Visit note: school kit customer, propeller car

The customer teaches mechanics with a building kit and wants a battery-driven propeller car for it. Pupils of seven and up build it, watch air thrust move it, take it apart and use the pieces again. They need 20,000 a year. It goes into a mid-priced kit, so cost matters, but pieces must survive years of lessons.

What they ask for:
- Everything joins their present kit: 8 mm round holes at 10 mm centres, in members 10 mm square.
- A child builds it and takes it apart by hand, without tools.
- The drive and the power supply must each be usable alone in other models. Wheels should also serve in cord drives with 1.5 mm cord.
- Pupils should see what turns the propeller.
- Supply is 4.5 V from ordinary AA cells, about 3 W running. The lesson sheets assume 9,800 rpm at the propeller on fresh cells.
- It starts by itself on a level hard floor, and still does so when the cells are down to 1.2 V each.
- Children will hold the propeller with the power on. Nothing may overheat, with fresh or part-used cells.
- Built up, it fits a tray space 190 mm long, 80 mm wide and 130 mm high, and weighs no more than 120 g without cells.
- Dry classroom use. Toy safety to EN 71-1 and IEC 62115.

The maker is an ordinary toy firm. It has a moulding hall, a tool room, printing and packing, and hand assembly benches. Its usual suppliers cover turned and die-cast parts, rubber, sheet metal, stampings, wire goods, plating, cable, small motors and electrical parts.

The designer's answer:

**What the brief comes down to**

The car may weigh 120 g and carries about 70 g of cells. I aim for 105 g, so the loaded car weighs 0.175 kg × 9.81 = 1.7 N. A small propeller on 3 W gives only a tenth or so of a newton, so rolling friction decides whether the car works. The other loads come from children: studs pushed and pulled, leads tugged, the propeller held.

**1. Three cells side by side, above the rear wheels**

4.5 V means three AA cells in series. End to end they take 3 × 50.5 = 152 mm, and a motor unit of 39 mm brings that to 191 mm before the propeller. That misses the tray. Side by side they fit a holder 73 × 49 × 20 mm. Slung under the chassis, a holder 49 mm wide would hit the rear pulleys, so it sits on top. This raises the centre of mass.

**2. A chassis from kit rods, with one long beam**

A moulded tray would be lighter to assemble but teaches nothing and cannot be reused. I use 10 mm square ABS rods. One beam of eleven holes runs along the near side. The motor box plugs into holes 1 and 3. A short rod on holes 7 and 11 and a second rod beside it bring the holder back to the centre plane, in line with propeller and wheels. A second beam would add weight, and so friction, for strength that is not needed. With the whole 1.7 N at the middle of the 94 mm wheelbase, the moment is 40 N mm, which gives under 1 MPa beside a hole. A child pressing on the holder's three studs does more: 60 N above hole 9 gives 60 × 20/94 × 54 = 690 N mm at hole 7, or about 9 MPa, and studs of 50 N some 22 MPa. ABS yields at about 40 MPa.

The second rod has upright and cross holes in turn. Holder studs enter from above and pegs from below. Each is 4.8 mm long, so both fit in one 10 mm hole.

**3. A grip that a child can undo**

Studs are thin-walled, 7.9 mm across and 8.1 mm over three low ribs. Holes taper at 2° to an 8 mm seat 3.6 mm deep, so only the springy end of the stud grips. I estimate 20 N a stud. With holes and ribs each held to a 0.09 mm band, that spreads from 7 to 50 N.

**4. A 60 mm propeller straight on the motor**

A geared, larger propeller would give more thrust per watt. But the floor, about 44 mm below the shaft at the nose, limits it to some 80 mm, and gears add parts, noise and losses. Driven directly, a propeller's torque at the same speed grows with the fifth power of its diameter: 70 mm would need 1.3 × (70/60)⁵ = 2.8 mN m, twice what the motor below is rated for. I take 60 mm, with no gears.

The motor is a bought round 140 size, 21 × 25 mm, wound for 4.5 V: 1.75 ohm and 2.7 mN m per ampere. Cells, fuse and contacts add about 0.8 ohm.
- At 9,800 rpm (1,026 rad/s) the back voltage is 2.77 V, and the current (4.5 − 2.77) / 2.55 = 0.68 A.
- Less 0.2 A of no-load current, that leaves 1.3 mN m for the propeller. The motor is rated at 1.4. That is close, as is 0.68 A to the 0.75 A that the fuse holds, and less when warm. Long runs have to show that both last; if not, the blades must take less torque.

The blades blow toward the nose, away from the car, so the large rear pulleys lead. Blown the other way, the wash would strike the 29 × 28 mm motor box. The socket is keyed to keep the polarity.

Blades are polypropylene, tough and yielding against fingers. The hub is ABS, because its fingers must keep their grip on the axle. One piece in either material would give up one of these, so three blades hook into the hub and a cemented ring shuts them in. A blade of about 0.7 g centred at 17 mm pulls 14 N at 10,400 rpm.

**5. Wheels that waste little thrust**

Each acetal cross axle runs in a rod's hole on two journals of 7.85 mm. Friction falls with wheel size. With a friction coefficient of 0.2 and half the weight on each axle, 52 mm rear and 33 mm front pulleys need 1.7 × 0.2 × ½ × (3.9/26 + 3.9/16.5) = 0.066 N. Four small ones would need 0.08 N. Four large ones do not fit: the front axle lies 20 mm under the motor box, and a 52 mm pulley needs 26.

The journals' outer faces stop the pulleys 0.35 mm from the rod on each side, however hard a child pushes. A curved rod under the box carries the front axle, and two cheeks stop it turning. An angled rod on two pegs carries the rear axle.

**6. A held propeller**

Stalled on fresh cells, the motor draws 4.5 / 2.55 = 1.8 A. A resettable fuse holds 0.75 A and trips at 1.3 A. At 1.2 V a cell the stall current is only 1.4 A, and less with a warm winding, so the fuse may not trip. The motor therefore also has an 85 °C self-resetting protector.

**7. Contacts and lead**

Nickel-plated steel plates are pressed into the bays. Springs of 0.55 mm wire press each cell with 8 to 11 N. A coiled twin lead runs from the box over the beam to a plug on the holder. Ferrules 4.4 mm wide sit behind outlets of 3.4 and 3.1 mm, so a tug does not reach the solder. Link wires run under the holder's floor.

The middle cell lies the other way round from its neighbours, so plus and minus signs are sunk 0.3 mm into the bays' floors, clear of the springs. Metal laid across open bays could short the cells past the fuse, so a lid 1.2 mm thick snaps over them. I estimate that its three catches let go at 8 N in all. The finger scoops let a fingertip under its edge.

**Making, at 20,000 a year**

- Rods, pulleys, hub and ring, holder and base, knob and plug: ABS, injection moulded. Rods are cored between most holes to keep walls even. Pulley grooves need two slides. Three slides form the holder's windows for the base and its pockets for the lid.
- Pegs, cross axles and output axle: acetal, moulded, for sliding and springing.
- Motor box and cover: clear polycarbonate, moulded. Four slides form the box's side studs.
- Blades: polypropylene, parted along the twisted sheet.
- Cell lid: polypropylene, moulded; its low catches strip out of the mould.
- Cell plates, bronze socket leaves and brass plug strips: progressive dies.
- Cell springs: coiled and plated.
- Bought: motor, capacitor, fuse, slide switch, ferrules, wire.

**Factory assembly**

1. Press the output axle on the shaft; solder capacitor and lead.
2. Slide the motor into its box, crimp a ferrule on the lead, thread the cover on and snap it in.
3. Thread the plug's sleeve and a second ferrule on the lead, solder on the strips and crimp the ferrule. Hook the strips on the pin and cement the sleeve.
4. Solder springs to their plates and press all plates into the bays.
5. Fit leaves, knob, switch, fuse and links from below; cement and snap the base.
6. Hook the blades into the hub and cement the ring.

**The child's assembly**

1. Motor box on the beam, then short rod, second rod, angled rod and curved rod.
2. Axles through, pulleys on until they stop.
3. Holder, cells, lid, propeller, plug.

For service, the motor cover can be pried out at a notch. The holder's base is cemented and does not open.

**Check against the brief**

- 8 mm holes, 10 mm grid: met in size. The grip in the customer's present rods isn't shown; their holes have to be measured and the ribs matched to them.
- By hand, without tools: to be tested. A 50 N stud would be hard for a small child, and a 7 N one is loose. Pulled straight, the holder's three need 60 N, or 150 N at worst. So the 0.09 mm bands must be narrowed and the holder's ribs lowered before release.
- Years of lessons: to be tested, by plugging studs, wheels and propeller on and off many times.
- Drive and supply usable alone: met, with studs on both and a plug between.
- 1.5 mm cord: met; the grooves open 2 mm or more.
- Motor visible: met, through a clear box and cover.
- 4.5 V from AA cells: met. About 3 W: to be tested together with the speed; I calculate 4.5 × 0.68 = 3.1 W.
- 9,800 rpm: to be tested; it rests on the propeller taking 1.3 mN m.
- Self-start: missed so far on used cells, once the car has the guard that it needs. I estimate 0.14 N of thrust on fresh cells and 0.095 N at 1.2 V each, against 0.09 N to start, since friction at rest is higher, with a coefficient of about 0.27. The margin on used cells is thin. A guard that brings the car to 120 g without cells raises the start to 0.09 × 190/175 = 0.098 N, before it costs any thrust. The thinner journals named below have to win that back; to be tested with both.
- Held propeller: to be tested, above all with part-used cells, where the fuse may leave it to the protector.
- Tray: met without the guard, about 167 × 70 × 115 mm over turning propeller and lead. That leaves the guard 10 mm across; to be checked.
- Mass: about 105 g, an estimate, which leaves 15 g for guard and steel journals; to be weighed with them.
- Dry classroom use: met; it needs no seals, and the steel contacts are nickel-plated.
- EN 71-1: missed so far, as the propeller has no guard and fingers reach the turning blades; the rest is to be tested. IEC 62115: missed so far, as it asks for the cells' voltage at the bays too, and only their polarity is marked; the rest is to be tested. The bays have polarity marks and a lid, but the scoops leave the cells' flanks open, so a thin wire pushed in there is to be tried. A reversed cell should make no contact: the ribs that hold each plate stand 1.2 mm proud and its pip 0.6 mm, so a flat minus end stops 0.6 mm short; to be checked with cells of several makes. Before release, 1.5 V has to be sunk into each bay's floor between the signs, and the motor box needs a guard that plugs on by hand and keeps fingers off the turning blades. Its openings, its hold on the box and the thrust it costs have to be worked out and tried. To make up for the guard's weight and the thrust lost, the axles need steel journals half as thick, in bushes that fit the rods' holes. Such a journal, 3.9 mm thick, is wider than the 2.3 mm ribs of the cross, so it has to be worked out how the two join, and how a child still gets axle and bush in and out. Even at 120 g without cells, the car then starts at about 0.09 × ½ × 190/175 = 0.05 N. The model does not yet include the voltage marks, the guard, or steel journals and bushes; it still has the thick acetal journals.
- 20,000 a year: the processes suit it. Cost: not costed. Twenty-one moulds are a lot, which pays only if the kit's other models share the pieces. The customer has to be asked about that, and moulds and parts priced, before any are ordered.

Tipping is still open. The centre of mass is about 63 mm up and 10 mm inside the tipping line, so the loaded car falls over at about 9° of side slope. The narrow track comes from hanging each axle in a single rod. I have yet to ask the customer whether 9° will do; if not, longer cross axles with their stops further out, and spacers between rods and pulleys to keep the axles from sliding sideways, must widen the track.

design.py (build123d, millimetres) builds the pieces and their assembly, and ends with product, the parts list, where each made piece names the folder of its shop programs. Its other words: bodies: what moves as one, the first standing still; joins: how the copies of a body hold; joints: a tree, each at 0 in the pose drawn; holds_by: the pair that keeps a setting, or hand, or load; stops: copies that meet at the end of a range; rolls: how it runs on the floor; cables: drawn only; order: each copy with the way it comes from, and how far; show: about six seconds of the product at work; along: threaded on before the wire is fixed; yearly: how many are made in a year; spec: the ratings, loads, sizes and flows of such a product; drives: what moves each axis; tools: tool points with their payload; tolerances: datums, sizes and fits that matter, by piece. Part 1 of 2:

FILE: design.py
"""Propeller car of a school building kit: a motor box, a battery holder and four pulleys on plug-in rods.

Chassis frame: x runs rearward from the beam's first hole, y across from the motor's axis, z up from that axis.
Front and nose mean the propeller's end, whichever way the car runs.
"""
import math

from build123d import *


# ---- The kit's system: rods, holes, studs and cross axles
GRID = 10
HALF = GRID / 2
DRAFT = 0.6
BORE = 8
MOUTH_L, MOUTH_DRAFT = 3.6, 2  # a hole narrows to its seat this deep, so that it meets only the springy end of a stud
SEAT = 2.8  # length of other gripping seats, which have no draft
LEAD_IN = 0.3
GRIP = 0.08  # interference where the edges of a contact bear
SPRUNG_GRIP = 0.1  # interference on the ribs or beads of a wall or finger that springs
FIT_BAND, RIB_UNDER = 0.09, 0.02  # the moulds' pins, ribs and beads are tuned to this band; so much of a rib's lies under its size
STUD_D, STUD_L, STUD_BORE = BORE - 0.1, 4.8, 5.7
STUD_RIBS, STUD_RIB_D, STUD_RIB_W = 3, BORE + SPRUNG_GRIP, 1  # they bend the stud's thin rim in: on and off with 20 N
STUD_RIB_RUN = 0.4  # over which a rib runs out before the tip's chamfer
BEAD_L, BEAD_RUN = 0.5, 1.2  # crest and ramps of the low beads on fingers, which strip out of their moulds
STUD_CHAMFER = 0.4
STUD_PITCH = 2 * GRID
ROD_CORNER = 0.5
INSIDE_R = 0.5  # at the floors of pockets
PRY_W, PRY_H = 5, 1.8  # notch for prying the motor's cover out
POCKET_W, POCKET_IN, POCKET_OUT, POCKET_R = 3.3, 1.4, 3.9, 0.35  # coring between a rod's holes
POCKET_WEB = 1.2
BEAM_HOLES = 11
SHORT_HOLES = 5  # short, dual and leg rod
BEND_SOCKET, LEG_SOCKET = 5, 9
BEND_R, BEND_STRAIGHT = 14, 6
BEND_HOLE_AT = 49  # degrees from the upper end
BEND_POCKETS = [(12, BEND_R, 5.6), (28, 16.8, 2.2), (69.5, 16.8, 2.2)]  # angle, radius, diameter
PEG_L, PEG_COLLAR_D, PEG_BORE, PEG_WEB = 2 * STUD_L, 8.5, 6.1, 1
CROSS_D = 7.7
CROSS_SLOT = 2.4
CROSS_RIB = 2.3
FINGER_D = 9.8  # over the four sprung fingers that stand between the slots of a boss or hub
PINCH_AT, PINCH_W = 2.9, 0.8  # their beads, which pinch each rib: on and off with 20 N
CROSS_R = 0.6
AXLE_L = 26
END_PLAY = 0.7  # by which the axle's two journals stand out of the rod; the pulleys stop on them
JOURNAL_D, JOURNAL_L, WAIST_D = BORE - 0.15, 2.3, 7.4

# ---- Pulleys; z from the boss's inner face outward
BOSS_D, BOSS_RECESS_D, BOSS_RECESS = 14.5, 12.3, 0.6
BOSS_SLOT_L = 11.2
BOSS_POCKET_D, BOSS_POCKET_AT = 2, 4.35
BOSS_FLOOR, BOSS_PINCH = 2.4, 4.8  # heights of the fingers' roots and of their beads
FLANGE, GROOVE_DEPTH, GROOVE_ROOT = 1, 2.4, 1
RIM_DEPTH = 4.2
RIM_EDGE = 0.3
LARGE = dict(d=52, boss=7.75, rim=(0.5, 5), web=(3.2, 5), hole_d=3.5, hole_at=20, holes=2)
SMALL = dict(d=33, boss=10, rim=(3.25, 7.25), web=(4.15, 6.35), hole_d=3, hole_at=9.5, holes=1)

# ---- Motor: round 140 size; z along the shaft from the front face
CAN_D, CAN_L, CAN_WALL = 21, 20, 0.6
CAP_L = 5
MOTOR_L = CAN_L + CAP_L
NOSE_D, NOSE_L = 6.15, 1.6
TAIL_D, TAIL_FLATS, TAIL_L = 8, 6.6, 2
SHAFT_D, SHAFT_L = 2, 8.1
SHAFT_FLAT, SHAFT_FLAT_L, SHAFT_GRIP = 0.4, 5, 0.06  # depth and length of its flat, and the output axle's interference
LUG_AT, LUG_W, LUG_T, LUG_L = 7.5, 2, 0.4, 2.5
MAGNET_BORE, ARMATURE_D, ARMATURE_Z = 15, 14.2, (-14, -5)
COMMUTATOR_D, COMMUTATOR_Z = 4, (-22.5, -17)
PROTECTOR_SIZE, PROTECTOR_AT = (6, 1.2, 3), 6
LEG_D = 0.5  # wire legs of capacitor and fuse
CAPACITOR_D, CAPACITOR_T, CAPACITOR_AT = 4.5, 2, 8.2

# ---- Motor box and cover, in the chassis frame
BOX_FRONT, BOX_REAR = -4.5, 34.5
BOX_W, BOX_H, BOX_R = 29, 28, 1
BOX_WALL = 1.4
BOX_MOUTH = (BOX_W - 2 * BOX_WALL, BOX_H - 2 * BOX_WALL)
BOX_HOLE, BOX_DOT_AT = 9, 11.5
FRONT_STUD_L = 4
BEAM_IN = 1.5 * GRID  # from the motor's axis to the beam's inner face
PAD_L, PAD_W = 9, 4  # the beam's seat between the side studs
CHEEK_T, CHEEK_H, CHEEK_PLAY = 1.2, 1.2, 0.1  # beside the rear lower stud, they keep a rod on it from turning
RIB_T, RIB_END, MOTOR_PLAY = 1.7, 22, 0.1
CATCH_X, CATCH_Z = 28.8, 7
BOX_WINDOW = (1.6, 4.4)
COVER_T, COVER_PLAY, TAIL_PLAY = 1.5, 0.05, 0.25
CATCH_PLAY = 0.2  # behind every barb, so that it drops into its window
ARM_T, ARM_W, ARM_ROOT_W, BARB, BARB_L = 1, 3.6, 4.4, 0.45, 1.4
COVER_TUBE_D = 10.4
COVER_RIB_T, COVER_RIB_H, COVER_RIB_AT = 1.1, 4, 3  # two ribs keep the plate flat, and so the barbs in their windows
LEAD_HOLE_D, LEAD_HOLE_Z = 3.4, 9.5

# ---- Output axle and propeller; z forward from the rear face of the hub's cone
HUB_X = -17
HUB_L, HUB_D, HUB_NOSE_D, HUB_NOSE_T, HUB_EDGE = 14, 21, 18.6, 1.8, 0.8
NECK_D, NECK_L = 10.4, 5.5
HUB_RECESS_D, HUB_RECESS = 9.2, 1.2
HUB_MOUTH_D, HUB_ROOM_D, HUB_RING_T = 18.4, 15, 1.1
HUB_FLOOR, HUB_FLOOR_D, HUB_PINCH = 10.4, 11.6, 7.6  # the fingers' roots, and the height of their beads
DOT_D, DOT_DEPTH, DOT_AT, DOT_ANGLE = 1.2, 0.4, 7, 46
COLLAR_D, COLLAR_L, CROSS_PLAY = 8.3, 1.5, 0.1
OUTPUT_D, OUTPUT_X = 6, -1.9
KEEP_D, KEEP_T = 11, (1, 0.8)  # flange behind the box's front wall; thickness at root and rim
OUTPUT_BAND = 0.11  # of the output axle's flanks and bore, which is then 0.03 to 0.14 tight
OUTPUT_CORE_D, OUTPUT_CORE_END = 1.1, -4
BLADES = 3
BLADE_OUTLINE = [(2.5, 0), (4.5, 6.8), (9, 9.2), (16, 9.6), (22, 8), (27, 3.6), (29.3, -4), (23.8, -10.2), (16, -11.6), (7, -8.4)]
# Sections across the blade: radius, height of the middle, pitch angle, radius of the cup, thickness along the axis
BLADE_ROWS = [(-5, 2.8, 32, 10, 4), (10, 4.5, 27, 14, 2.6), (25, 11.4, 21, 24, 1.4), (40, 23.8, 15, 80, 1.2)]
BLADE_CHORD = 44  # of the sheet that the outline is cut from
BLADE_EDGE = 0.3
ROOT_ARC, ROOT_IN, ROOT_HOOK = 76, 5.6, 1.5  # degrees of the hub's wall that a root takes, its inner end, its hook's height
ROOT_R = 0.8  # where the root widens to the blade, which stands as far off the hub
ROOT_PLAY, CEMENT = 0.08, 0.04  # behind the hub's wall; bond line

# ---- Battery holder; origin at the root of its middle stud. The bays take IEC LR6 (AA) cells, 14.5 x 50.5.
HOLDER_X = (-37, 36)
HOLDER_W, HOLDER_H, HOLDER_R, HOLDER_EDGE = 49, 20, 1, 0.4
HOLDER_WALL = 1.35
ROOM_X = (HOLDER_X[0] + HOLDER_WALL, HOLDER_X[1] - HOLDER_WALL)
ROOM_W = HOLDER_W - 2 * HOLDER_WALL
BAY_X = (-35.4, 20.4)
BAY_W, BAY_PITCH = 14.8, 15.7
BAYS = (-BAY_PITCH, 0, BAY_PITCH)
FLOOR_Z, FLOOR_T = 5.3, 1.2
UNDER_FLOOR = FLOOR_Z - FLOOR_T
HAUNCH_W, HAUNCH_H = 2.6, 1.2  # along the foot of each bay's walls
CELL_D = 14.5
CELL_Z = FLOOR_Z + CELL_D / 2
SCOOP_X, SCOOP_DEPTH = (-27.5, 10.5), 8
MARK_X, MARK_L, MARK_W, MARK_DEPTH = (-22.5, 7.5), 6, 1.2, 0.3  # polarity signs in the bays' floors, clear of the springs
LID_T, LID_ARM_T, LID_ARM_W, LID_ARM_X = 1.2, 1, 5, 14
LID_CATCH, LID_CATCH_Z, LID_CATCH_RAMP = 0.5, (12.5, 14), 0.6  # ramped both ways, so that the lid pulls off by hand
DECK_FRONT, DECK_T = 21.8, 1.5
UNDER_DECK = HOLDER_H - DECK_T
PLATE_T, PLATE_W, PLATE_H, PLATE_R = 0.4, 14.2, 12.2, 1
TOOTH_AT, TOOTH_RAMP, TOOTH_BITE = 4, 1.5, 0.09  # a barb on each edge of a plate bites into the bay's wall
PLATE_OFF = 0.4  # from a bay's end to the back of its plate
PLATE_BACK = (BAY_X[0] + PLATE_OFF, BAY_X[1] - PLATE_OFF)
KEEPER_T, KEEPER_W, BACK_RIB_W = 1.2, 2.4, 1.3
PIP_D, PIP_H = 3.6, 0.6
TAB_W, TAB_L, TAB_HOLE, TAB_SLOT = 2.6, 3.5, 1, (1.2, 3.2)
SPRING_WIRE, SPRING_R = 0.55, 2.75
# Turns and pitch. Cells of 49.2 to 50.5 press it from 8.2 to between 4.4 and 3.1 long, at 8 to 11 N; it is solid at 2.75.
SPRING_TURNS = [(0.75, 0.6), (2.5, 2.7), (0.75, 0.6)]
BASE_T, BASE_RIM, BASE_PLAY = 1.5, 1.2, 0.15
WINDOW_X, WINDOW_W, WINDOW_Z = (-15, 15), 4.6, (BASE_T - CATCH_PLAY, 2.6)
BASE_BARB, BASE_BARB_W = 0.65, 4
RELIEF_L, RELIEF_W = 24, 1  # a slot behind each barb lets the rim spring
BASE_STUDS, BASE_STUD_BORE = 3, 5.9
BASE_RIB_T, BASE_RIB_L = 1.2, 26  # a spine, and a cross rib behind each stud
LIP_T, LIP_H, LIP_L = 1, 2, 17  # pairs of lips under the floor, between which the spine is cemented
SCAR_ROOM = (0.35, 6, 2.2)  # depth, width and height of the relief in the rear wall that clears the base's gate
POST_T, POST_L, POST_AT = 1.45, 6, 2.85

# ---- Socket and plug
SOCKET_X = 28.2
TOWER_D, TOWER_Z, TOWER_W = 10.6, 5, 7.4
SLIT_W = 2.8
KEY_W, KEY_AT = 1.5, 3.3
LEAF_T, LEAF_W, LEAF_R, LEAF_AT = 0.25, 2.2, 0.8, 5
LEAF_TAIL, LEAF_SEAT, LEAF_SEAT_W = 3, SEAT, 5.2
LEAF_ROOT, LEAF_TIP, LEAF_BENDS, LEAF_PRELOAD = 1, 1.9, (10, -35), 5
PIN_Z, PIN_BORE = (-7, 6), 4.4
PIN_ROOT, PIN_SLIT, PIN_BEAD_Z = 3.2, 1.1, -2.3  # slit up to its root, the pin springs: in and out with 11 N
SLEEVE_RELIEF = 0.1  # keeps the cement off the pin's halves
STRIP_T, STRIP_W, STRIP_R, STRIP_AT, STRIP_HOOK = 0.3, 2.4, 0.4, 3.8, 1.3
SLEEVE_STEPS = [(10.2, 12), (7, 16.5), (5.1, 19)]  # diameter, and height of its top over the deck
SLEEVE_EDGE = 0.5
SLEEVE_BORES = [(7.2, 10.8), (4.8, 15.3), (3.1, 19)]

# ---- Slide switch, knob and fuse, in the holder's frame
SWITCH_X, SWITCH_Y, SWITCH_TRAVEL = 27.2, 14.5, 2
SWITCH_SIZE, SWITCH_TOP = (5.8, 11.6, 5), 17.05
SWITCH_BOTTOM = SWITCH_TOP - SWITCH_SIZE[2]
SWITCH_PIN, SWITCH_PIN_PITCH = (0.4, 0.8, 3), 3
SLIDER_W, SLIDER_H, SLIDER_DEPTH = 1.6, 2.6, 2
NEST_WALL, NEST_PLAY, NEST_Z = 1, 0.1, 14
KNOB_D, KNOB_UP, KNOB_PLAY = 4, 1.4, 0.2
KNOB_FLANGE, KNOB_GRIP = (4.6, 8.6, 1.05), 0.02
FUSE_D, FUSE_T, FUSE_PITCH, FUSE_Z, FUSE_LEG = 7, 3, 5, 5.4, 5.8

# ---- Coiled twin lead, in the chassis frame
LEAD_D, LINK_D = 1.4, 1.1
STOP_D, STOP_L = 4.4, 1.6
COIL_R, COIL_Y, COIL_TURNS, COIL_START, COIL_STEPS = 5.8, -32, 9.125, 45, 8
COIL_SPINE = [(47.3, 17), (61.5, 21.5), (67.5, 36.5)]  # x and z of its start, control point and end
LEAD_IN_BOX = [(LUG_AT, LUG_W / 2, LUG_L / 2), (6.6, 4.9, 1.8), (4, 7.7, 2), (1.8, 9, 3.7)]  # across, up, behind the motor
# x, y, z, and how far the pair of cores is rolled
LEAD_OVER_BEAM = [(37.6, -2.6, 9.5, 20), (38.8, -8, 9.3, 70), (39.2, -15, 8.6, 100), (40.4, -22, 7.4, 120), (42.3, -29, 6.5, 130),
                  (45.2, -34, 6.6, 140), (47, -37.3, 10.5, 150), (46, -38, 15.5, 150)]
LEAD_TO_PLUG = [(64.1, -27.1, 39.3, 45), (70, -24.3, 38.9, 55), (79, -20, 39.4, 60), (89.3, -14, 41.4, 60), (98.5, -8.2, 44.8, 60),
                (101.6, -5.9, 48.1, 55), (104.1, -3.3, 49.1, 50), (106.7, -1.2, 47.5, 30)]

# ---- Layout
PEGS_OUTER, PEGS_INNER = (6 * GRID, 10 * GRID), (7 * GRID, 9 * GRID)
HOLDER_AT = (8 * GRID, 0, HALF)
FRONT_AXLE = (STUD_PITCH - BEND_R, 0, -BOX_H / 2 - BEND_STRAIGHT - BEND_R)
REAR_AXLE = (10 * GRID, 0, -4 * GRID)
FRONT_CLOCK, REAR_CLOCK, PROPELLER_CLOCK, CROSS_CLOCK = 138, 27, 86, 53
RUN, DROP = REAR_AXLE[0] - FRONT_AXLE[0], FRONT_AXLE[2] - REAR_AXLE[2]
# The car stands nose down, with all four pulleys on the floor. On its narrow track it tips at 10 degrees empty, and at 9 with cells.
TILT = math.atan2(DROP, RUN) + math.asin((LARGE["d"] - SMALL["d"]) / 2 / math.hypot(RUN, DROP))
CHASSIS = Pos(0, 0, SMALL["d"] / 2 - FRONT_AXLE[2] * math.cos(TILT) - FRONT_AXLE[0] * math.sin(TILT)) * Rot(0, -math.degrees(TILT), 0)


# ---- Shared features
def slope(angle):
    return math.tan(math.radians(angle))


def span(middle, width):
    return (middle - width / 2, middle + width / 2)


def block(x, y, z, radius=0, draft=DRAFT, floor=0):
    """A rib or pocket over the ranges x and y, which narrows by its draft from z[0] to z[1]; floor rounds that end."""
    with BuildPart() as feature:
        with BuildSketch(Plane.XY.offset(z[0])) as outline:
            with Locations((sum(x) / 2, sum(y) / 2)):
                Rectangle(abs(x[1] - x[0]), abs(y[1] - y[0]))
            if radius:
                fillet(outline.vertices(), radius)
        extrude(amount=z[1] - z[0], taper=draft)
        if floor:
            fillet(feature.edges().group_by(Axis.Z)[-1 if z[1] > z[0] else 0], floor)
    return feature.part


def rounded(*corners):
    """An outline from its corners (x, y), or (x, y, fillet) where one is rounded."""
    with BuildSketch() as outline:
        with BuildLine():
            Polyline(*[corner[:2] for corner in corners], close=True)
        make_face()
        for corner in corners:
            if corner[2:]:
                fillet(outline.vertices().sort_by_distance(corner[:2])[0], corner[2])
    return outline.sketch


def turned(*profile):
    """A round body about z, from its corners (radius, z)."""
    with BuildPart() as feature:
        revolve(Plane.XZ * rounded(*profile), axis=Axis.Z)
    return feature.part


def pin(d, z, draft=DRAFT, floor=0):
    """A round boss or core pin, which narrows by its draft from z[0] to z[1]; floor rounds that end."""
    end = (d / 2 - abs(z[1] - z[0]) * slope(draft), z[1])
    return turned((0, z[0]), (d / 2, z[0]), (*end, floor) if floor else end, (0, z[1]))


def seat_rib(x, y, z):
    """A rib that grips with its foot."""
    with BuildPart() as rib:
        add(block(x, y, (z[0], z[0] + SEAT), draft=0))
        add(block(x, y, (z[0] + SEAT, z[1])))
    return rib.part


def kit_socket(depth):
    """The kit's hole, from z = 0 down: lead-in, tapered mouth, the seat down to a rod's middle, and draft beyond."""
    r = BORE / 2
    mouth = r + (MOUTH_L - LEAD_IN) * slope(MOUTH_DRAFT)
    beyond = [(r - (depth - HALF) * slope(2 * DRAFT), -depth)] * (depth > HALF)
    return turned((0, 0), (r + LEAD_IN, 0), (mouth, -LEAD_IN), (r, -MOUTH_L), (r, -HALF), *beyond, (0, -depth))


def kit_hole():
    """The kit's through hole: a socket from each face of a rod."""
    with BuildPart() as hole:
        add(Pos(0, 0, HALF) * kit_socket(HALF))
        mirror(about=Plane.XY)
    return hole.part


def stud_flank(start, end, draft=2 * DRAFT):
    """Corners (radius, z) of a stud's outside from z = start: taper and chamfer."""
    way, tip = math.copysign(1, end - start), STUD_D / 2 - abs(end - start) * slope(draft)
    return [(STUD_D / 2, start), (tip, end - way * STUD_CHAMFER), (tip - STUD_CHAMFER, end)]


def stud_ribs(z, run=STUD_RIB_RUN, count=STUD_RIBS, start=0):
    """Low ribs round a stud, with their crests from z[0] to z[1] and a ramp at each end"""
    crest, foot, ends = STUD_RIB_D / 2, STUD_D / 2 - LEAD_IN / 2, (z[0] - run, z[1] + run)
    with BuildPart() as ribs:
        with BuildSketch(Plane.XY.offset(ends[0])):
            with PolarLocations(BORE / 2, count, start_angle=start):
                Rectangle(2, STUD_RIB_W)
        extrude(amount=ends[1] - ends[0])
        add(turned((foot, ends[0]), (crest, z[0]), (crest, z[1]), (foot, ends[1]), (foot - LEAD_IN, z[1]), (foot - LEAD_IN, z[0])), mode=Mode.INTERSECT)
    return ribs.part


def kit_stud(length=STUD_L, foot=0.0, root=0.0, bore=STUD_BORE):
    """The kit's thin-walled stud on a face at z = 0, raised by a foot; root runs on into the wall."""
    inner, end, r = bore / 2, foot + length, STUD_D / 2 + foot / 2
    below = [(0, 0), (0, -root), (r, -root)] * bool(root) + [(r, 0), (r - foot / 10, foot)] * bool(foot)
    with BuildPart() as stud:
        add(turned(*below, *stud_flank(foot, end), (inner, end), (inner - end * slope(2 * DRAFT), 0)))
        add(stud_ribs((0, end - STUD_CHAMFER - STUD_RIB_RUN)))
    return stud.part


def cross(length, rib):
    """The section of a cross axle, or of the slots that take one."""
    with BuildSketch() as section:
        Rectangle(length, rib)
        Rectangle(rib, length)
        fillet([v for v in section.vertices() if math.hypot(v.X, v.Y) < rib], CROSS_R)
    return section.sketch


def cross_slots(z, guide, pinch):
    """Slots for a cross axle from z[0] to z[1], flared from a short guide to both mouths. They part four fingers, whose beads lie at the height pinch."""
    with BuildPart() as slots:
        seat = span(guide, BOSS_FLOOR / 2)
        extrude(Pos(0, 0, seat[0]) * cross(BOSS_SLOT_L, CROSS_SLOT), amount=seat[1] - seat[0])
        for start, mouth in zip(seat, z):
            flare = 2 * max(abs(mouth - start) * slope(DRAFT), LEAD_IN / 2)
            loft([Pos(0, 0, start) * cross(BOSS_SLOT_L, CROSS_SLOT), Pos(0, 0, mouth) * cross(BOSS_SLOT_L + flare, CROSS_SLOT + flare)], ruled=True)
        wall, crest, half = (CROSS_SLOT + LEAD_IN) / 2, (CROSS_RIB - SPRUNG_GRIP) / 2, BEAD_L / 2
        with BuildPart(mode=Mode.PRIVATE) as beads:
            with BuildSketch(Plane.YZ.offset(PINCH_AT)):
                Polygon((wall, pinch - half - BEAD_RUN), (wall, pinch + half + BEAD_RUN), (crest, pinch + half), (crest, pinch - half), align=None)
            extrude(amount=PINCH_W / 2, both=True)
            mirror(about=Plane.XZ)
        with PolarLocations(0, 4):
            add(beads.part, mode=Mode.SUBTRACT)
    return slots.part


def folded(thickness, radius, legs, bends):
    """The edge view of a bent strip. Its underside starts along +x; a positive bend turns it up."""
    point, heading, edges, ends = Vector(0, 0), 0.0, [], []
    up = lambda angle: Vector(0, 1).rotate(Axis.Z, angle)
    ends.append((point, heading))
    for leg, bend in zip(legs, [*bends, 0]):
        end = point + Vector(leg, 0).rotate(Axis.Z, heading)
        edges += [Edge.make_line(point + up(heading) * t, end + up(heading) * t) for t in (0, thickness)]
        point = end
        if bend:
            reach = radius + thickness if bend > 0 else -radius
            centre = point + up(heading) * reach
            edges += [Edge.make_three_point_arc(*(centre - up(heading + bend * f) * (reach - t) for f in (0, 0.5, 1))) for t in (0, thickness)]
            heading += bend
            point = centre - up(heading) * reach
    ends.append((point, heading))
    edges += [Edge.make_line(p, p + up(h) * thickness) for p, h in ends]
    return Face(Wire.combine(edges)[0])


# ---- Rods, pegs and axles: holes along z, the first cell at the origin
def bar(cells):
    with BuildPart() as rod:
        for way in (1, -1):
            add(block((-HALF, cells * GRID - HALF), (-HALF, HALF), (0, way * HALF), ROD_CORNER))
    return rod.part


def rod_pockets():
    """The four three-cornered pockets that core a rod between two holes."""
    with BuildPart() as pockets:
        with BuildSketch(Plane.XY.offset(HALF)) as outline:
            Polygon((0, POCKET_IN), (POCKET_W / 2, POCKET_OUT), (-POCKET_W / 2, POCKET_OUT), align=None)
            fillet(outline.vertices(), POCKET_R)
            mirror(about=Plane.XZ)
        extrude(amount=POCKET_WEB / 2 - HALF, taper=DRAFT)
        mirror(about=Plane.XY)
    return pockets.part


def holed_rod(cells):
    with BuildPart() as rod:
        add(bar(cells))
        hole, pockets = kit_hole(), rod_pockets()
        with Locations(*[(k * GRID, 0) for k in range(cells)]):
            add(hole, mode=Mode.SUBTRACT)
        with Locations(*[(k * GRID + HALF, 0) for k in range(cells - 1)]):
            add(pockets, mode=Mode.SUBTRACT)
    return rod.part


def make_beam():
    return holed_rod(BEAM_HOLES)


def make_short_rod():
    return holed_rod(SHORT_HOLES)


DUAL_CROSS_HOLES = [Pos(k * GRID, 0, 0) * Rot(90, 0, 0) for k in range(1, SHORT_HOLES, 2)]
LEG_MOUTHS = [Pos(-HALF, -y, 0) * Rot(0, -90, 0) for y in (0, STUD_PITCH)]
BEND_MOUTH = Pos(BEND_R, BEND_R + BEND_STRAIGHT, 0) * Rot(-90, 0, 0)


def make_dual_rod():
    """Its holes lie upright and across in turn"""
    with BuildPart() as rod:
        add(bar(SHORT_HOLES))
        hole = kit_hole()
        with Locations(*[(k * GRID, 0) for k in range(0, SHORT_HOLES, 2)], *DUAL_CROSS_HOLES):
            add(hole, mode=Mode.SUBTRACT)
    return rod.part


def make_leg_rod():
    """An angled rod that carries the rear axle; its two sockets keep that axle square"""
    with BuildPart() as rod:
        foot, arm = SHORT_HOLES * GRID - HALF, -STUD_PITCH - HALF
        corners = [(-HALF, HALF), (-HALF, arm), (HALF, arm), (HALF, -HALF), (foot, -HALF), (foot, HALF)]
        extrude(rounded(*[(*corner, ROD_CORNER) for corner in corners]), amount=HALF, taper=DRAFT, both=True)
        hole, pockets = kit_hole(), rod_pockets()
        with Locations((0, -GRID), *[(k * GRID, 0) for k in range(1, SHORT_HOLES)]):
            add(hole, mode=Mode.SUBTRACT)
        with Locations(*[(k * GRID + HALF, 0) for k in range(1, SHORT_HOLES - 1)]):
            add(pockets, mode=Mode.SUBTRACT)
        socket = kit_socket(LEG_SOCKET)
        with Locations(*LEG_MOUTHS):
            add(socket, mode=Mode.SUBTRACT)
    return rod.part


def make_bent_rod():
    """A quarter bend: the front axle's hole at the origin, a socket in the upper end."""
    reach = BEND_R + BEND_STRAIGHT
    on_bend = lambda angle, radius=BEND_R: Vector(0, BEND_R) + Vector(radius, 0).rotate(Axis.Z, -angle)
    with BuildPart() as rod:
        with BuildSketch() as outline:
            for bottom, side, mode in ((-HALF, reach + HALF, Mode.ADD), (HALF, reach - HALF, Mode.SUBTRACT)):
                with Locations((-BEND_STRAIGHT, bottom)):
                    Rectangle(side, side, align=(Align.MIN, Align.MIN), mode=mode)
            for corner, radius in (((BEND_R + HALF, -HALF), BEND_R + HALF), ((BEND_R - HALF, HALF), BEND_R - HALF)):
                fillet(outline.vertices().sort_by_distance(corner)[0], radius)
        extrude(amount=HALF, taper=DRAFT, both=True)
        hole = kit_hole()
        with Locations((0, 0), on_bend(BEND_HOLE_AT)):
            add(hole, mode=Mode.SUBTRACT)
        add(BEND_MOUTH * kit_socket(BEND_SOCKET), mode=Mode.SUBTRACT)
        for angle, radius, d in BEND_POCKETS:
            for way in (1, -1):
                add(Pos(on_bend(angle, radius)) * pin(d, (way * HALF, way * POCKET_WEB / 2)), mode=Mode.SUBTRACT)
    return rod.part


def make_peg():
    """A double stud; its collar lies in the lead-ins of the two holes."""
    end, collar = PEG_L / 2, PEG_COLLAR_D / 2
    with BuildPart() as peg:
        add(turned((0, 0), (collar, 0), *stud_flank(collar - STUD_D / 2, end), (0, end)))
        add(stud_ribs((0, end - STUD_CHAMFER - STUD_RIB_RUN)))
        add(pin(PEG_BORE, (end, PEG_WEB / 2), 2 * DRAFT, INSIDE_R), mode=Mode.SUBTRACT)
        mirror(about=Plane.XY)
    return peg.part


def cross_shaft(start, end):
    """A cross axle along z, with a lead-in on the ribs' ends."""
    with BuildPart() as shaft:
        extrude(Plane.XY.offset(start) * cross(CROSS_D + 1, CROSS_RIB), amount=end - start)
        r, c = CROSS_D / 2, STUD_CHAMFER
        add(turned((0, start), (r - c, start), (r, start + c), (r, end - c), (r - c, end), (0, end)), mode=Mode.INTERSECT)
    return shaft.part


def make_cross_axle():
    """Two round journals run in the rod's hole, and their outer faces stop the pulleys"""
    r, shoulder = JOURNAL_D / 2, HALF + END_PLAY / 2
    inner = shoulder - JOURNAL_L
    with BuildPart() as axle:
        add(cross_shaft(-AXLE_L / 2, AXLE_L / 2))
        add(turned((WAIST_D / 2, -inner), (BORE, -inner), (BORE, inner), (WAIST_D / 2, inner)), mode=Mode.SUBTRACT)
        journal = turned((0, inner), (WAIST_D / 2, inner), (r, inner + LEAD_IN), (r, shoulder - LEAD_IN), (WAIST_D / 2, shoulder), (0, shoulder))
        add([journal, mirror(journal, Plane.XY, mode=Mode.PRIVATE)])
    return axle.part


# ---- Pulleys
def pulley(d, boss, rim, web, hole_d, hole_at, holes):
    r, middle, inner, hub = d / 2, sum(rim) / 2, d / 2 - RIM_DEPTH, BOSS_D / 2
    lean = lambda a, b: abs(a - b) * slope(2 * DRAFT)
    inner_face = [(hub, 0), (hub + lean(0, web[0]), web[0], INSIDE_R), (inner - lean(rim[0], web[0]), web[0], INSIDE_R), (inner, rim[0])]
    tread = [(r, rim[0], RIM_EDGE), (r, rim[0] + FLANGE, RIM_EDGE), (r - GROOVE_DEPTH, middle - GROOVE_ROOT / 2, RIM_EDGE),
             (r - GROOVE_DEPTH, middle + GROOVE_ROOT / 2, RIM_EDGE), (r, rim[1] - FLANGE, RIM_EDGE), (r, rim[1], RIM_EDGE)]
    recess = [(inner, rim[1]), (inner - lean(rim[1], web[1]), web[1], INSIDE_R)] if web[1] < rim[1] else []
    with BuildPart() as wheel:
        add(turned((0, 0), *inner_face, *tread, *recess, (hub + lean(boss, web[1]), web[1], INSIDE_R), (hub, boss), (0, boss)))
        # The boss is a ring round four hollow-backed fingers, which spring on its floor.
        add(pin(BOSS_RECESS_D, (boss, BOSS_FLOOR)), mode=Mode.SUBTRACT)
        add(pin(FINGER_D, (BOSS_FLOOR, boss - BOSS_RECESS), 2 * DRAFT))
        add(cross_slots((0, boss), BOSS_FLOOR / 2, BOSS_PINCH), mode=Mode.SUBTRACT)
        pocket = pin(BOSS_POCKET_D, (boss, BOSS_PINCH))
        with PolarLocations(BOSS_POCKET_AT, 4, start_angle=45):
            add(pocket, mode=Mode.SUBTRACT)
        with PolarLocations(hole_at, holes):
            Hole(hole_d / 2)
    return wheel.part


def make_large_pulley():
    return pulley(**LARGE)


def make_small_pulley():
    return pulley(**SMALL)


# ---- Motor, bought: the lugs lie on x
def make_motor_can():
    """Steel can with its front bush and two ferrite magnets."""
    r, bush = CAN_D / 2, SHAFT_D / 2 + 0.02
    with BuildPart() as can:
        add(turned((bush, NOSE_L), (NOSE_D / 2, NOSE_L), (NOSE_D / 2, 0), (r, 0), (r, -CAN_L), (r - CAN_WALL, -CAN_L), (r - CAN_WALL, -CAN_WALL), (bush, -CAN_WALL)))
        fillet(can.edges().filter_by(GeomType.CIRCLE).filter_by(lambda e: abs(e.radius - r) < 1e-6).sort_by(Axis.Z)[-1], CAN_WALL)
        with BuildSketch(Plane.XY.offset(ARMATURE_Z[0] - 2)):
            Circle(r - CAN_WALL / 2)
            Circle(MAGNET_BORE / 2, mode=Mode.SUBTRACT)
            Rectangle(CAN_D, MAGNET_BORE / 2, mode=Mode.SUBTRACT)
        extrude(amount=ARMATURE_Z[1] - ARMATURE_Z[0] + 4)
    return can.part


def make_motor_cap():
    """End cap with the rear bush, two brushes, the thermal protector and two solder lugs."""
    r, bush = CAN_D / 2, SHAFT_D / 2 + 0.02
    with BuildPart() as cap:
        add(turned((0, -MOTOR_L), (r, -MOTOR_L), (r, -CAN_L), (r - 1.5, -CAN_L), (r - 1.5, 1.5 - MOTOR_L), (0, 1.5 - MOTOR_L)))
        with BuildSketch(Plane.XY.offset(-MOTOR_L)):
            Circle(TAIL_D / 2)
            Rectangle(TAIL_FLATS, TAIL_D, mode=Mode.INTERSECT)
        extrude(amount=-TAIL_L)
        add(pin(2 * bush, (-CAN_L, -MOTOR_L - 1.1), 0), mode=Mode.SUBTRACT)
        add(block(span(0, PROTECTOR_SIZE[0]), span(PROTECTOR_AT, PROTECTOR_SIZE[1]), (1 - MOTOR_L, 1 - MOTOR_L + PROTECTOR_SIZE[2]), draft=0))
        for way in (1, -1):
            add(block(span(way * LUG_AT, LUG_T), span(0, LUG_W), (-MOTOR_L, -MOTOR_L - LUG_L), draft=0))
            add(block(span(way * (COMMUTATOR_D / 2 + 0.12), 0.2), (-way, way * (r - 1)), (COMMUTATOR_Z[0] + 0.3, -CAN_L - 0.2), draft=0))
    return cap.part


def shaft_flat(tip, length):
    """What the flat takes off the end of the motor's shaft."""
    return block((SHAFT_D / 2 - SHAFT_FLAT, SHAFT_D), span(0, 2 * SHAFT_D), (tip - length, tip), draft=0)


def make_motor_rotor():
    """Shaft with a flat and thrust washers, a wound three-pole armature and the commutator."""
    with BuildPart() as rotor:
        add(pin(SHAFT_D, (-MOTOR_L - 1, SHAFT_L), 0))
        chamfer(rotor.edges().filter_by(GeomType.CIRCLE).sort_by(Axis.Z)[-1], LEAD_IN)
        add(shaft_flat(SHAFT_L, SHAFT_FLAT_L), mode=Mode.SUBTRACT)
        add(pin(COMMUTATOR_D, COMMUTATOR_Z, 0))
        add(pin(COMMUTATOR_D - 1, (1.6 - MOTOR_L, -CAN_WALL - 0.1), 0))
        with BuildSketch(Plane.XY.offset(ARMATURE_Z[0])):
            Circle(ARMATURE_D / 2)
            Circle(ARMATURE_D / 2 - 1.2, mode=Mode.SUBTRACT)
            with PolarLocations(ARMATURE_D / 2, 3, start_angle=60):
                Rectangle(4, 2, mode=Mode.SUBTRACT)
            with PolarLocations(ARMATURE_D / 4, 3):
                Rectangle(ARMATURE_D / 2 - 1, 2)
        extrude(amount=ARMATURE_Z[1] - ARMATURE_Z[0])
        winding = block((2, 5.2), span(0, 5.4), (ARMATURE_Z[0] - 1.8, ARMATURE_Z[1] + 1.8), 1, draft=0)
        with PolarLocations(0, 3):
            add(winding)
    return rotor.part


def make_capacitor():
    """Ceramic disc, its legs spread to the motor's lugs"""
    with BuildPart() as capacitor:
        with Locations((0, -CAPACITOR_AT)):
            Cylinder(CAPACITOR_D / 2, CAPACITOR_T)
        fillet(capacitor.edges().filter_by(GeomType.CIRCLE), 0.6)
        with BuildLine() as leg:
            FilletPolyline((0, -CAPACITOR_AT), (LUG_AT, -CAPACITOR_AT), (LUG_AT, LUG_W / 2), radius=4)
        with BuildSketch(Plane(leg.line @ 1, z_dir=leg.line % 1)):
            Circle(LEG_D / 2)
        sweep(path=leg.line)
        mirror(about=Plane.YZ)
    return capacitor.part


# ---- Motor box and cover: z runs forward like the motor's, x across, y up
BOX_Z = (-BOX_REAR, -BOX_FRONT)
COVER_Z = (-BOX_REAR, COVER_T - BOX_REAR)
BOX_SIDES = [(0, BOX_W / 2), (90, BOX_H / 2), (180, BOX_W / 2), (270, BOX_H / 2)]  # each wall's bearing and distance


def box_room():
    return block(span(0, BOX_MOUTH[0]), span(0, BOX_MOUTH[1]), (BOX_Z[0], BOX_Z[1] - BOX_WALL), BOX_R, floor=INSIDE_R)


def box_face(angle, wall):
    """A wall's outer face: z points out of it, and x to the rear."""
    return Rot(0, 0, angle) * Pos(wall, 0, 0) * Rot(0, 90, 0)


def box_foot(angle, wall):
    """The side studs stand on feet, which bring a beam onto the grid."""
    return BEAM_IN - wall if angle % 180 == 0 else 0


def make_motor_box():
    with BuildPart() as box:
        add(block(span(0, BOX_W), span(0, BOX_H), BOX_Z, BOX_R, draft=0))
        fillet(box.edges().group_by(Axis.Z)[-1], BOX_R - 0.2)
        for angle, wall in BOX_SIDES:
            face, pad = box_face(angle, wall), box_foot(angle, wall)
            for along in (0, STUD_PITCH):
                add(face * Pos(along, 0, 0) * kit_stud(foot=pad, root=BOX_R))
            if pad:
                add(face * block(span(STUD_PITCH / 2, PAD_L), span(0, PAD_W), (0, pad), 1, draft=10))
        for way in (1, -1):
            add(Pos(way * GRID, 0, BOX_Z[1]) * kit_stud(FRONT_STUD_L, root=BOX_R))
            cheek = way * (GRID + CHEEK_PLAY + CHEEK_T) / 2
            add(Pos(0, -BOX_H / 2, 0) * Rot(90, 0, 0) * block(span(cheek, CHEEK_T), span(-STUD_PITCH, GRID), (0, CHEEK_H), draft=5))
        add(Pos(0, BOX_DOT_AT) * pin(DOT_D, (BOX_Z[1], BOX_Z[1] - LEAD_IN), 5), mode=Mode.SUBTRACT)
        add(box_room(), mode=Mode.SUBTRACT)
        # Four ribs centre the can, and their steps take its front face
        seat, front = (CAN_D + MOTOR_PLAY) / 2, BOX_Z[1] - BOX_WALL
        for angle, wall in BOX_SIDES:
            with BuildPart(mode=Mode.PRIVATE) as rib:
                with BuildSketch(Plane.XZ):
                    Polygon((wall - 0.5, front), (seat - 3, front), (seat - 2.9, 0), (seat, 0), (seat, -SEAT), (seat + 0.3, 2 - RIB_END), (wall - 0.5, -RIB_END), align=None)
                extrude(amount=RIB_T, both=True)
                add(block((0, wall), span(0, RIB_T), (front, -RIB_END)), mode=Mode.INTERSECT)
            add(Rot(0, 0, angle) * rib.part)
        add(pin(BOX_HOLE, (front, BOX_Z[1])), mode=Mode.SUBTRACT)
        add(block(span(0, PRY_W), (-BOX_H / 2 - 1, 1 - BOX_MOUTH[1] / 2), (BOX_Z[0], BOX_Z[0] + PRY_H), draft=5), mode=Mode.SUBTRACT)
        for way in (1, -1):
            for height in (CATCH_Z, -CATCH_Z):
                add(block((way * (BOX_W / 2 - 2), way * BOX_W / 2), span(height, BOX_WINDOW[1]), (-CATCH_X, BOX_WINDOW[0] - CATCH_X), draft=0), mode=Mode.SUBTRACT)
    return box.part


ARM_OUT = BOX_MOUTH[0] / 2 - 2 * COVER_PLAY
ARM_CATCH = CATCH_PLAY - CATCH_X


def arm_outline(height):
    """A snap arm of the cover seen from the side, on the plane x = 0."""
    tip = ARM_CATCH + BARB_L
    with BuildSketch(Plane.YZ) as outline:
        with Locations((height, (COVER_Z[1] + tip) / 2)):
            Trapezoid(ARM_ROOT_W, tip - COVER_Z[1], math.degrees(math.atan2(tip - COVER_Z[1], (ARM_ROOT_W - ARM_W) / 2)))
    return outline.sketch


def make_motor_cover():
    """Snaps into the box's rear; its socket holds the motor forward and keys it by two flats"""
    tip = ARM_CATCH + BARB_L
    with BuildPart() as cover:
        add(block(span(0, 2 * ARM_OUT), span(0, BOX_MOUTH[1] - 4 * COVER_PLAY), COVER_Z[::-1], BOX_R, draft=0))
        add(pin(COVER_TUBE_D + 0.2, (COVER_Z[1], -MOTOR_L)))
        rib = block(span(0, 2 * ARM_OUT), span(0, COVER_RIB_T), (COVER_Z[1], COVER_Z[1] + COVER_RIB_H))
        with GridLocations(0, 2 * COVER_RIB_AT, 1, 2):
            add(rib)
        with BuildSketch(Plane.XY.offset(-MOTOR_L)):
            Circle((TAIL_D + TAIL_PLAY) / 2)
            Rectangle(TAIL_FLATS + TAIL_PLAY, TAIL_D + 1, mode=Mode.INTERSECT)
        extrude(amount=COVER_Z[1] + MOTOR_L, taper=DRAFT, mode=Mode.SUBTRACT)
        for height in (CATCH_Z, -CATCH_Z):
            with BuildPart(mode=Mode.PRIVATE) as arm:
                with BuildSketch(Plane.XZ):
                    Polygon((ARM_OUT - ARM_T - 0.1, COVER_Z[1]), (ARM_OUT, COVER_Z[1]), (ARM_OUT - 0.05, ARM_CATCH), (ARM_OUT + BARB, ARM_CATCH),
                            (ARM_OUT + BARB, ARM_CATCH + 0.3), (ARM_OUT - 0.2, tip), (ARM_OUT - ARM_T, tip), align=None)
                extrude(amount=BOX_H, both=True)
                extrude(arm_outline(height), amount=BOX_W, dir=(1, 0, 0), mode=Mode.INTERSECT)
                mirror(about=Plane.YZ)
            add(arm.part)
        add(Pos(0, LEAD_HOLE_Z) * pin(LEAD_HOLE_D, COVER_Z), mode=Mode.SUBTRACT)
    return cover.part


# ---- Output axle and propeller
OUTPUT_REAR = HUB_X - OUTPUT_X
SHAFT_TIP = HUB_X + SHAFT_L


def output_bore():
    """The shaft's seat, with a flat that takes its torque, and the coring beyond it"""
    r = (SHAFT_D - SHAFT_GRIP) / 2
    with BuildPart() as bore:
        add(turned((0, OUTPUT_REAR), (r + LEAD_IN, OUTPUT_REAR), (r, OUTPUT_REAR + LEAD_IN), (r, SHAFT_TIP),
                   (OUTPUT_CORE_D / 2, SHAFT_TIP), (OUTPUT_CORE_D / 2 - 0.1, OUTPUT_CORE_END), (0, OUTPUT_CORE_END)))
        add(shaft_flat(SHAFT_TIP, SHAFT_FLAT_L - LEAD_IN), mode=Mode.SUBTRACT)
    return bore.part


def make_output_axle():
    """Pressed on the motor's shaft; its flange keeps it in the box when the hub is pulled off. The hub slides on up to the collar."""
    with BuildPart() as axle:
        r, rim = OUTPUT_D / 2, KEEP_D / 2
        add(turned((0, OUTPUT_REAR), (rim, OUTPUT_REAR), (rim, OUTPUT_REAR + KEEP_T[1]), (r, OUTPUT_REAR + KEEP_T[0], LEAD_IN), (r, -NECK_L), (0, -NECK_L)))
        add(pin(COLLAR_D, (-NECK_L, COLLAR_L - NECK_L), 0))
        add(cross_shaft(-NECK_L + 0.5, HUB_L))
        add(output_bore(), mode=Mode.SUBTRACT)
    return axle.part


def hub_cone(more=0.0, past=0.0):
    lean = (HUB_D - HUB_NOSE_D) / 2 / HUB_L
    return Rot(0, 0, 180 / BLADES) * turned((0, -past), (HUB_D / 2 + more + lean * past, -past), (HUB_NOSE_D / 2 + more - lean * past, HUB_L + past), (0, HUB_L + past))


def hub_room(less=0.0):
    """The hub's hollow, open to the rear"""
    top, floor = HUB_L - HUB_NOSE_T, HUB_FLOOR_D / 2
    return turned((0, 0), (HUB_MOUTH_D / 2 - less, 0), (HUB_ROOM_D / 2 - less, top, INSIDE_R), (floor + 0.2, top, INSIDE_R), (floor, HUB_FLOOR), (0, HUB_FLOOR))


def root_sector(more=0.0):
    """The wedge about +x that a blade's root takes, wider by more on each side, with draft toward the nose."""
    half = math.radians(ROOT_ARC / 2)
    apex = -(more + HUB_FLOOR * slope(DRAFT)) / math.sin(half)
    with BuildPart() as sector:
        with BuildSketch():
            Polygon((apex, 0), (HUB_D, (apex - HUB_D) * math.tan(half)), (HUB_D, (HUB_D - apex) * math.tan(half)), align=None)
        extrude(amount=HUB_L, taper=DRAFT)
    return sector.part


ROOT_SEAT = CEMENT / (BLADE_ROWS[1][4] / 2)  # the play before and behind a root, in half thicknesses


def hub_notch():
    """Open to the rear, it lets a blade's root through the hub's wall"""
    with BuildPart() as notch:
        add(root_sector(CEMENT))
        split(bisect_by=Plane.YZ.offset(ROOT_IN))
        add(blade_sheet(-HUB_L, 1 + ROOT_SEAT), mode=Mode.INTERSECT)
    return notch.part


def make_hub():
    with BuildPart() as hub:
        add(hub_cone())
        fillet(hub.edges().filter_by(GeomType.CIRCLE).sort_by(Axis.Z)[-1], HUB_EDGE)
        add(hub_room(), mode=Mode.SUBTRACT)
        add(pin(HUB_RECESS_D, (HUB_L, HUB_L - HUB_RECESS), 5), mode=Mode.SUBTRACT)
        dot, notch = pin(DOT_D, (HUB_L, HUB_L - DOT_DEPTH), 5), hub_notch()
        with PolarLocations(DOT_AT, BLADES, start_angle=DOT_ANGLE):
            add(dot, mode=Mode.SUBTRACT)
        with PolarLocations(0, BLADES):
            add(notch, mode=Mode.SUBTRACT)
        # Four fingers stand behind the nose and grip the cross; in the nose their slots are no longer than the cross
        tip = HUB_PINCH - BEAD_L / 2 - BEAD_RUN
        add(pin(FINGER_D, (HUB_FLOOR, tip), 2 * DRAFT))
        with BuildPart(mode=Mode.PRIVATE) as slots:
            add(cross_slots((tip, HUB_L - HUB_RECESS), HUB_FLOOR + BOSS_FLOOR / 2, HUB_PINCH))
            with BuildSketch(Plane.XY.offset(HUB_FLOOR)):
                Circle(HUB_D / 2)
                Rectangle(CROSS_D + CROSS_PLAY, CROSS_D + CROSS_PLAY, mode=Mode.SUBTRACT)
            extrude(amount=HUB_L, mode=Mode.SUBTRACT)
        add(Rot(0, 0, CROSS_CLOCK) * slots.part, mode=Mode.SUBTRACT)
    return hub.part


def make_hub_ring():
    """Cemented into the hub's rear: its neck seats on the axle's collar, and its three tongues fill the notches behind the blades."""
    with BuildPart() as tongue:
        add(root_sector())
        add(hub_cone(), mode=Mode.INTERSECT)
        add(pin(HUB_MOUTH_D - 2, (0, HUB_L), -DRAFT), mode=Mode.SUBTRACT)
        with BuildPart(mode=Mode.SUBTRACT):
            add(blade_sheet(-1 - ROOT_SEAT, HUB_L))
            split(bisect_by=Plane.XY.offset(HUB_RING_T))
    with BuildPart() as ring:
        add(hub_room(CEMENT))
        split(bisect_by=Plane.XY.offset(HUB_RING_T), keep=Keep.BOTTOM)
        with PolarLocations(0, BLADES):
            add(tongue.part)
        add(pin(NECK_D, (-NECK_L, 0), -DRAFT))
        seat, bore, shoulder = (COLLAR_D + CROSS_PLAY) / 2, (CROSS_D + CROSS_PLAY) / 2, COLLAR_L - NECK_L
        add(turned((0, -NECK_L), (seat + LEAD_IN, -NECK_L), (seat, LEAD_IN - NECK_L), (seat, shoulder), (bore, shoulder),
                   (bore + (HUB_RING_T - shoulder) * slope(DRAFT), HUB_RING_T), (0, HUB_RING_T)), mode=Mode.SUBTRACT)
    return ring.part


def blade_sheet(below, above):
    """The cupped and twisted sheet of a blade, between two multiples of its half thickness from its middle."""
    sections, half = [], BLADE_CHORD / 2
    for radius, height, pitch, cup, thickness in BLADE_ROWS:
        sag, rise = half ** 2 / 2 / cup, half * slope(pitch)
        curves = [[Vector(radius, y, height + z + k * thickness / 2) for y, z in ((-half, sag - rise), (0, -sag), (half, sag + rise))] for k in (below, above)]
        ends = [Edge.make_line(curves[0][k], curves[1][k]) for k in (0, 2)]
        sections.append(Wire([Edge.make_bezier(*curves[0]), ends[1], Edge.make_bezier(*curves[1][::-1]), ends[0]]))
    return Solid.make_loft(sections)


def root_relief(z):
    """What a blade leaves free round the hub at the height z: all but its root's wedge, with round corners."""
    half, r = ROOT_ARC / 2, HUB_D / 2 - (HUB_D - HUB_NOSE_D) / 2 * z / HUB_L + ROOT_R
    with BuildSketch() as relief:
        with BuildLine():
            arc = CenterArc((0, 0), r, half, 360 - ROOT_ARC)
            Polyline(arc @ 1, (0, 0), arc @ 0)
        make_face()
        fillet(relief.vertices().group_by(Axis.X)[-1], ROOT_R)
    return Pos(0, 0, z) * relief.sketch


def make_blade():
    """At 10,400 rpm it pulls 14 N, and the corners of its root bear 5 MPa."""
    with BuildPart() as blade:
        with BuildSketch(Plane.XY.offset(-HUB_L)):
            with BuildLine():
                Spline(*BLADE_OUTLINE, periodic=True)
            make_face()
        extrude(amount=4 * HUB_L, dir=(0, 0, 1))
        add(blade_sheet(-1, 1), mode=Mode.INTERSECT)
        fillet([e for e in blade.edges() if e.length > GRID], BLADE_EDGE)
        # The sheet runs on through the hub's wall, hooks behind it and lies on the ring
        with BuildPart():
            add(blade_sheet(0, 1 + 2 * ROOT_HOOK / BLADE_ROWS[1][4]))
            add(hub_room(ROOT_PLAY), mode=Mode.INTERSECT)
            add(root_sector(), mode=Mode.INTERSECT)
        loft([root_relief(0), root_relief(HUB_L)], mode=Mode.SUBTRACT)
        split(bisect_by=Plane.YZ.offset(ROOT_IN))
        split(bisect_by=Plane.XY.offset(HUB_RING_T + CEMENT))
    return blade.part


# ---- Battery holder
def holder_room():
    """All that is hollow under the floor and the deck."""
    with BuildPart() as room:
        add(block(ROOM_X, span(0, ROOM_W), (0, UNDER_DECK), HOLDER_R / 2))
        add(block(span(ROOM_X[1], 2 * SCAR_ROOM[0]), span(0, SCAR_ROOM[1]), (0, SCAR_ROOM[2])))
        add(block((HOLDER_X[0], DECK_FRONT), span(0, HOLDER_W + 2), (HOLDER_H, UNDER_FLOOR)), mode=Mode.SUBTRACT)
    return room.part


def ramped_rib(x, y):
    """A rib at a bay's end. Its top slopes from the rim at x[0] down to the plate's top at x[1], and leads a cell in."""
    top = FLOOR_Z + PLATE_H
    with BuildPart() as rib:
        add(seat_rib(x, y, (FLOOR_Z, HOLDER_H)))
        with BuildSketch(Plane.XZ):
            Polygon((x[0], HOLDER_H), (x[1], top), (x[1], HOLDER_H), align=None)
        extrude(amount=HOLDER_W, both=True, mode=Mode.SUBTRACT)
    return rib.part

# The lid's arms: one at the front wall, one at each side, behind the coiled lead
LID_CATCHES = [Pos(HOLDER_X[0], 0) * Rot(0, 0, 90), *[Pos(LID_ARM_X, way * HOLDER_W / 2) * Rot(0, 0, 90 - 90 * way) for way in (1, -1)]]


def make_holder():
    with BuildPart() as holder:
        add(block(HOLDER_X, span(0, HOLDER_W), (0, HOLDER_H), HOLDER_R, floor=HOLDER_EDGE))
        add(holder_room(), mode=Mode.SUBTRACT)
        for y in BAYS:
            add(block(BAY_X, span(y, BAY_W), (HOLDER_H, FLOOR_Z), floor=INSIDE_R), mode=Mode.SUBTRACT)
            with BuildSketch(Plane.YZ.offset(sum(BAY_X) / 2)):
                with Locations((y, FLOOR_Z)):
                    for side in (1, -1):
                        Polygon(*[(side * (BAY_W / 2 - w), h) for w, h in ((HAUNCH_W, 0), (0, 0), (0, HAUNCH_H))][::side], align=None)
            extrude(amount=(PLATE_BACK[1] - PLATE_BACK[0]) / 2 - KEEPER_T, both=True)
            # A minus sign at each end; a second bar makes the plus, which lies at the rear in the middle bay only
            for x in MARK_X:
                add(block(span(x, MARK_L), span(y, MARK_W), (FLOOR_Z, FLOOR_Z - MARK_DEPTH)), mode=Mode.SUBTRACT)
            add(block(span(MARK_X[y == 0], MARK_W), span(y, MARK_L), (FLOOR_Z, FLOOR_Z - MARK_DEPTH)), mode=Mode.SUBTRACT)
        # Finger scoops through walls and dividers
        with BuildSketch(Plane.XZ):
            with BuildLine():
                ThreePointArc((SCOOP_X[0], HOLDER_H), (sum(SCOOP_X) / 2, HOLDER_H - SCOOP_DEPTH), (SCOOP_X[1], HOLDER_H))
                Polyline((SCOOP_X[1], HOLDER_H), (SCOOP_X[1], HOLDER_H + 1), (SCOOP_X[0], HOLDER_H + 1), (SCOOP_X[0], HOLDER_H))
            make_face()
        extrude(amount=HOLDER_W, both=True, mode=Mode.SUBTRACT)
        # Each plate is wedged between a rib behind it and two keepers; one divider at each end is slotted for a bridge.
        for end, back, way in zip(BAY_X, PLATE_BACK, (1, -1)):
            face = back + way * (PLATE_T - GRIP / 2)
            add(block((end, face + way * 0.45), span(-way * BAY_PITCH / 2, 2), (HOLDER_H, FLOOR_Z)), mode=Mode.SUBTRACT)
            for y in BAYS:
                add(ramped_rib((end - way * 0.3, back), span(y, BACK_RIB_W)))
                for side in (1, -1):
                    add(ramped_rib((face, face + way * KEEPER_T), (y + side * (BAY_W / 2 - KEEPER_W), y + side * (BAY_W / 2 + 0.2))))
            add(block((back, back + way * TAB_SLOT[0]), span(way * BAY_PITCH, TAB_SLOT[1]), (FLOOR_Z, UNDER_FLOOR), draft=0), mode=Mode.SUBTRACT)
        # Socket: a keyed kit hole, with a slit and a seat for a leaf before and behind it
        add(Pos(SOCKET_X, 0) * pin(TOWER_D + 0.2, (UNDER_DECK, TOWER_Z)))
        add(block((DECK_FRONT - 0.5, ROOM_X[1] + 0.5), span(0, TOWER_W + 0.2), (UNDER_DECK, TOWER_Z)))
        seat_end = HOLDER_H - LEAD_IN - SEAT
        add(Pos(SOCKET_X, 0) * turned((0, HOLDER_H), (BORE / 2 + LEAD_IN, HOLDER_H), (BORE / 2, HOLDER_H - LEAD_IN), (BORE / 2, seat_end), (BORE / 2 + 0.15, TOWER_Z), (0, TOWER_Z)), mode=Mode.SUBTRACT)
        add(block(span(SOCKET_X, KEY_W), (KEY_AT, BORE / 2 + 0.6), (HOLDER_H - LEAD_IN, TOWER_Z)))
        add(block(span(SOCKET_X, 2 * (LEAF_AT + LEAF_T) + 0.25), span(0, SLIT_W + 0.2), (TOWER_Z, UNDER_DECK)), mode=Mode.SUBTRACT)
        for way in (1, -1):
            front, back, seat = SOCKET_X + way * LEAF_AT, SOCKET_X + way * (LEAF_AT + LEAF_T), (TOWER_Z, TOWER_Z + LEAF_SEAT)
            add(block((front, front + way * 1.3), span(0, LEAF_SEAT_W - GRIP), seat, draft=0), mode=Mode.SUBTRACT)
            add(block((back, back + way * 1.2), span(0, BACK_RIB_W), seat, draft=0))
        # Nest for the switch, and the knob's slot
        nest = (SWITCH_SIZE[0] + 2 * NEST_PLAY, SWITCH_SIZE[1] + 2 * NEST_PLAY)
        add(block(span(SWITCH_X, nest[0] + 2 * NEST_WALL), span(SWITCH_Y, nest[1] + 2 * NEST_WALL), (UNDER_DECK, NEST_Z), NEST_WALL))
        add(block(span(SWITCH_X, nest[0]), span(SWITCH_Y, nest[1]), (NEST_Z, SWITCH_TOP)), mode=Mode.SUBTRACT)
        add(block(span(SWITCH_X, KNOB_FLANGE[0] + 2 * KNOB_PLAY), span(SWITCH_Y, SWITCH_SIZE[1] + NEST_PLAY), (SWITCH_TOP, UNDER_DECK)), mode=Mode.SUBTRACT)
        with BuildSketch(Plane.XY.offset(UNDER_DECK)):
            with Locations((SWITCH_X, SWITCH_Y)):
                SlotCenterToCenter(SWITCH_TRAVEL + 2 * NEST_PLAY, KNOB_D + 2 * KNOB_PLAY, rotation=90)
        extrude(amount=DECK_T, mode=Mode.SUBTRACT)
        # Windows for the base's barbs
        for x in WINDOW_X:
            add(block(span(x, WINDOW_W), span(0, HOLDER_W), WINDOW_Z, draft=0), mode=Mode.SUBTRACT)
        add(block(span(HOLDER_X[0], 4 * HOLDER_WALL), span(0, WINDOW_W), WINDOW_Z, draft=0), mode=Mode.SUBTRACT)
        # Shallow pockets for the lid's catches
        pocket = block(span(0, LID_ARM_W + 2 * CATCH_PLAY), (-LID_CATCH - BASE_PLAY, 1), LID_CATCH_Z, draft=0)
        with Locations(*LID_CATCHES):
            add(pocket, mode=Mode.SUBTRACT)
        lip = block(span(0, LIP_L), span(0, LIP_T), (UNDER_FLOOR, UNDER_FLOOR - LIP_H))
        with GridLocations(STUD_PITCH, BASE_RIB_T + 2 * CEMENT + LIP_T, BASE_STUDS - 1, 2):
            add(lip)
    return holder.part


def make_cell_lid():
    """Snaps over the bays and keeps metal off the contacts"""
    top, (low, high) = HOLDER_H + LID_T, LID_CATCH_Z
    with BuildPart() as lid:
        add(block((HOLDER_X[0], DECK_FRONT), span(0, HOLDER_W), (HOLDER_H, top), HOLDER_R, draft=0))
        with BuildPart(mode=Mode.PRIVATE) as arm:
            with BuildSketch(Plane.YZ):
                Polygon((-1, top), (-1, HOLDER_H), (0, HOLDER_H), (0, high), (-LID_CATCH, high - LID_CATCH_RAMP), (-LID_CATCH, low + LID_CATCH_RAMP),
                        (0, low), (LID_ARM_T, low), (LID_ARM_T, top), align=None)
            extrude(amount=LID_ARM_W / 2, both=True)
        with Locations(*LID_CATCHES):
            add(arm.part)
    return lid.part


BASE_W = ROOM_W - 2 * BASE_PLAY


def base_catch():
    """A barb on the base's rim, which lies along x with its edge at y = 0, and the slot that lets that rim spring."""
    with BuildPart() as barb:
        with BuildSketch(Plane.YZ):
            Polygon((0, BASE_T), (BASE_BARB, BASE_T), (BASE_BARB, BASE_T + 0.2), (0, WINDOW_Z[1]), align=None)
        extrude(amount=BASE_BARB_W / 2, both=True)
    return barb.part, block(span(0, RELIEF_L), (-BASE_RIM - RELIEF_W, -BASE_RIM), (0, BASE_T), draft=0)
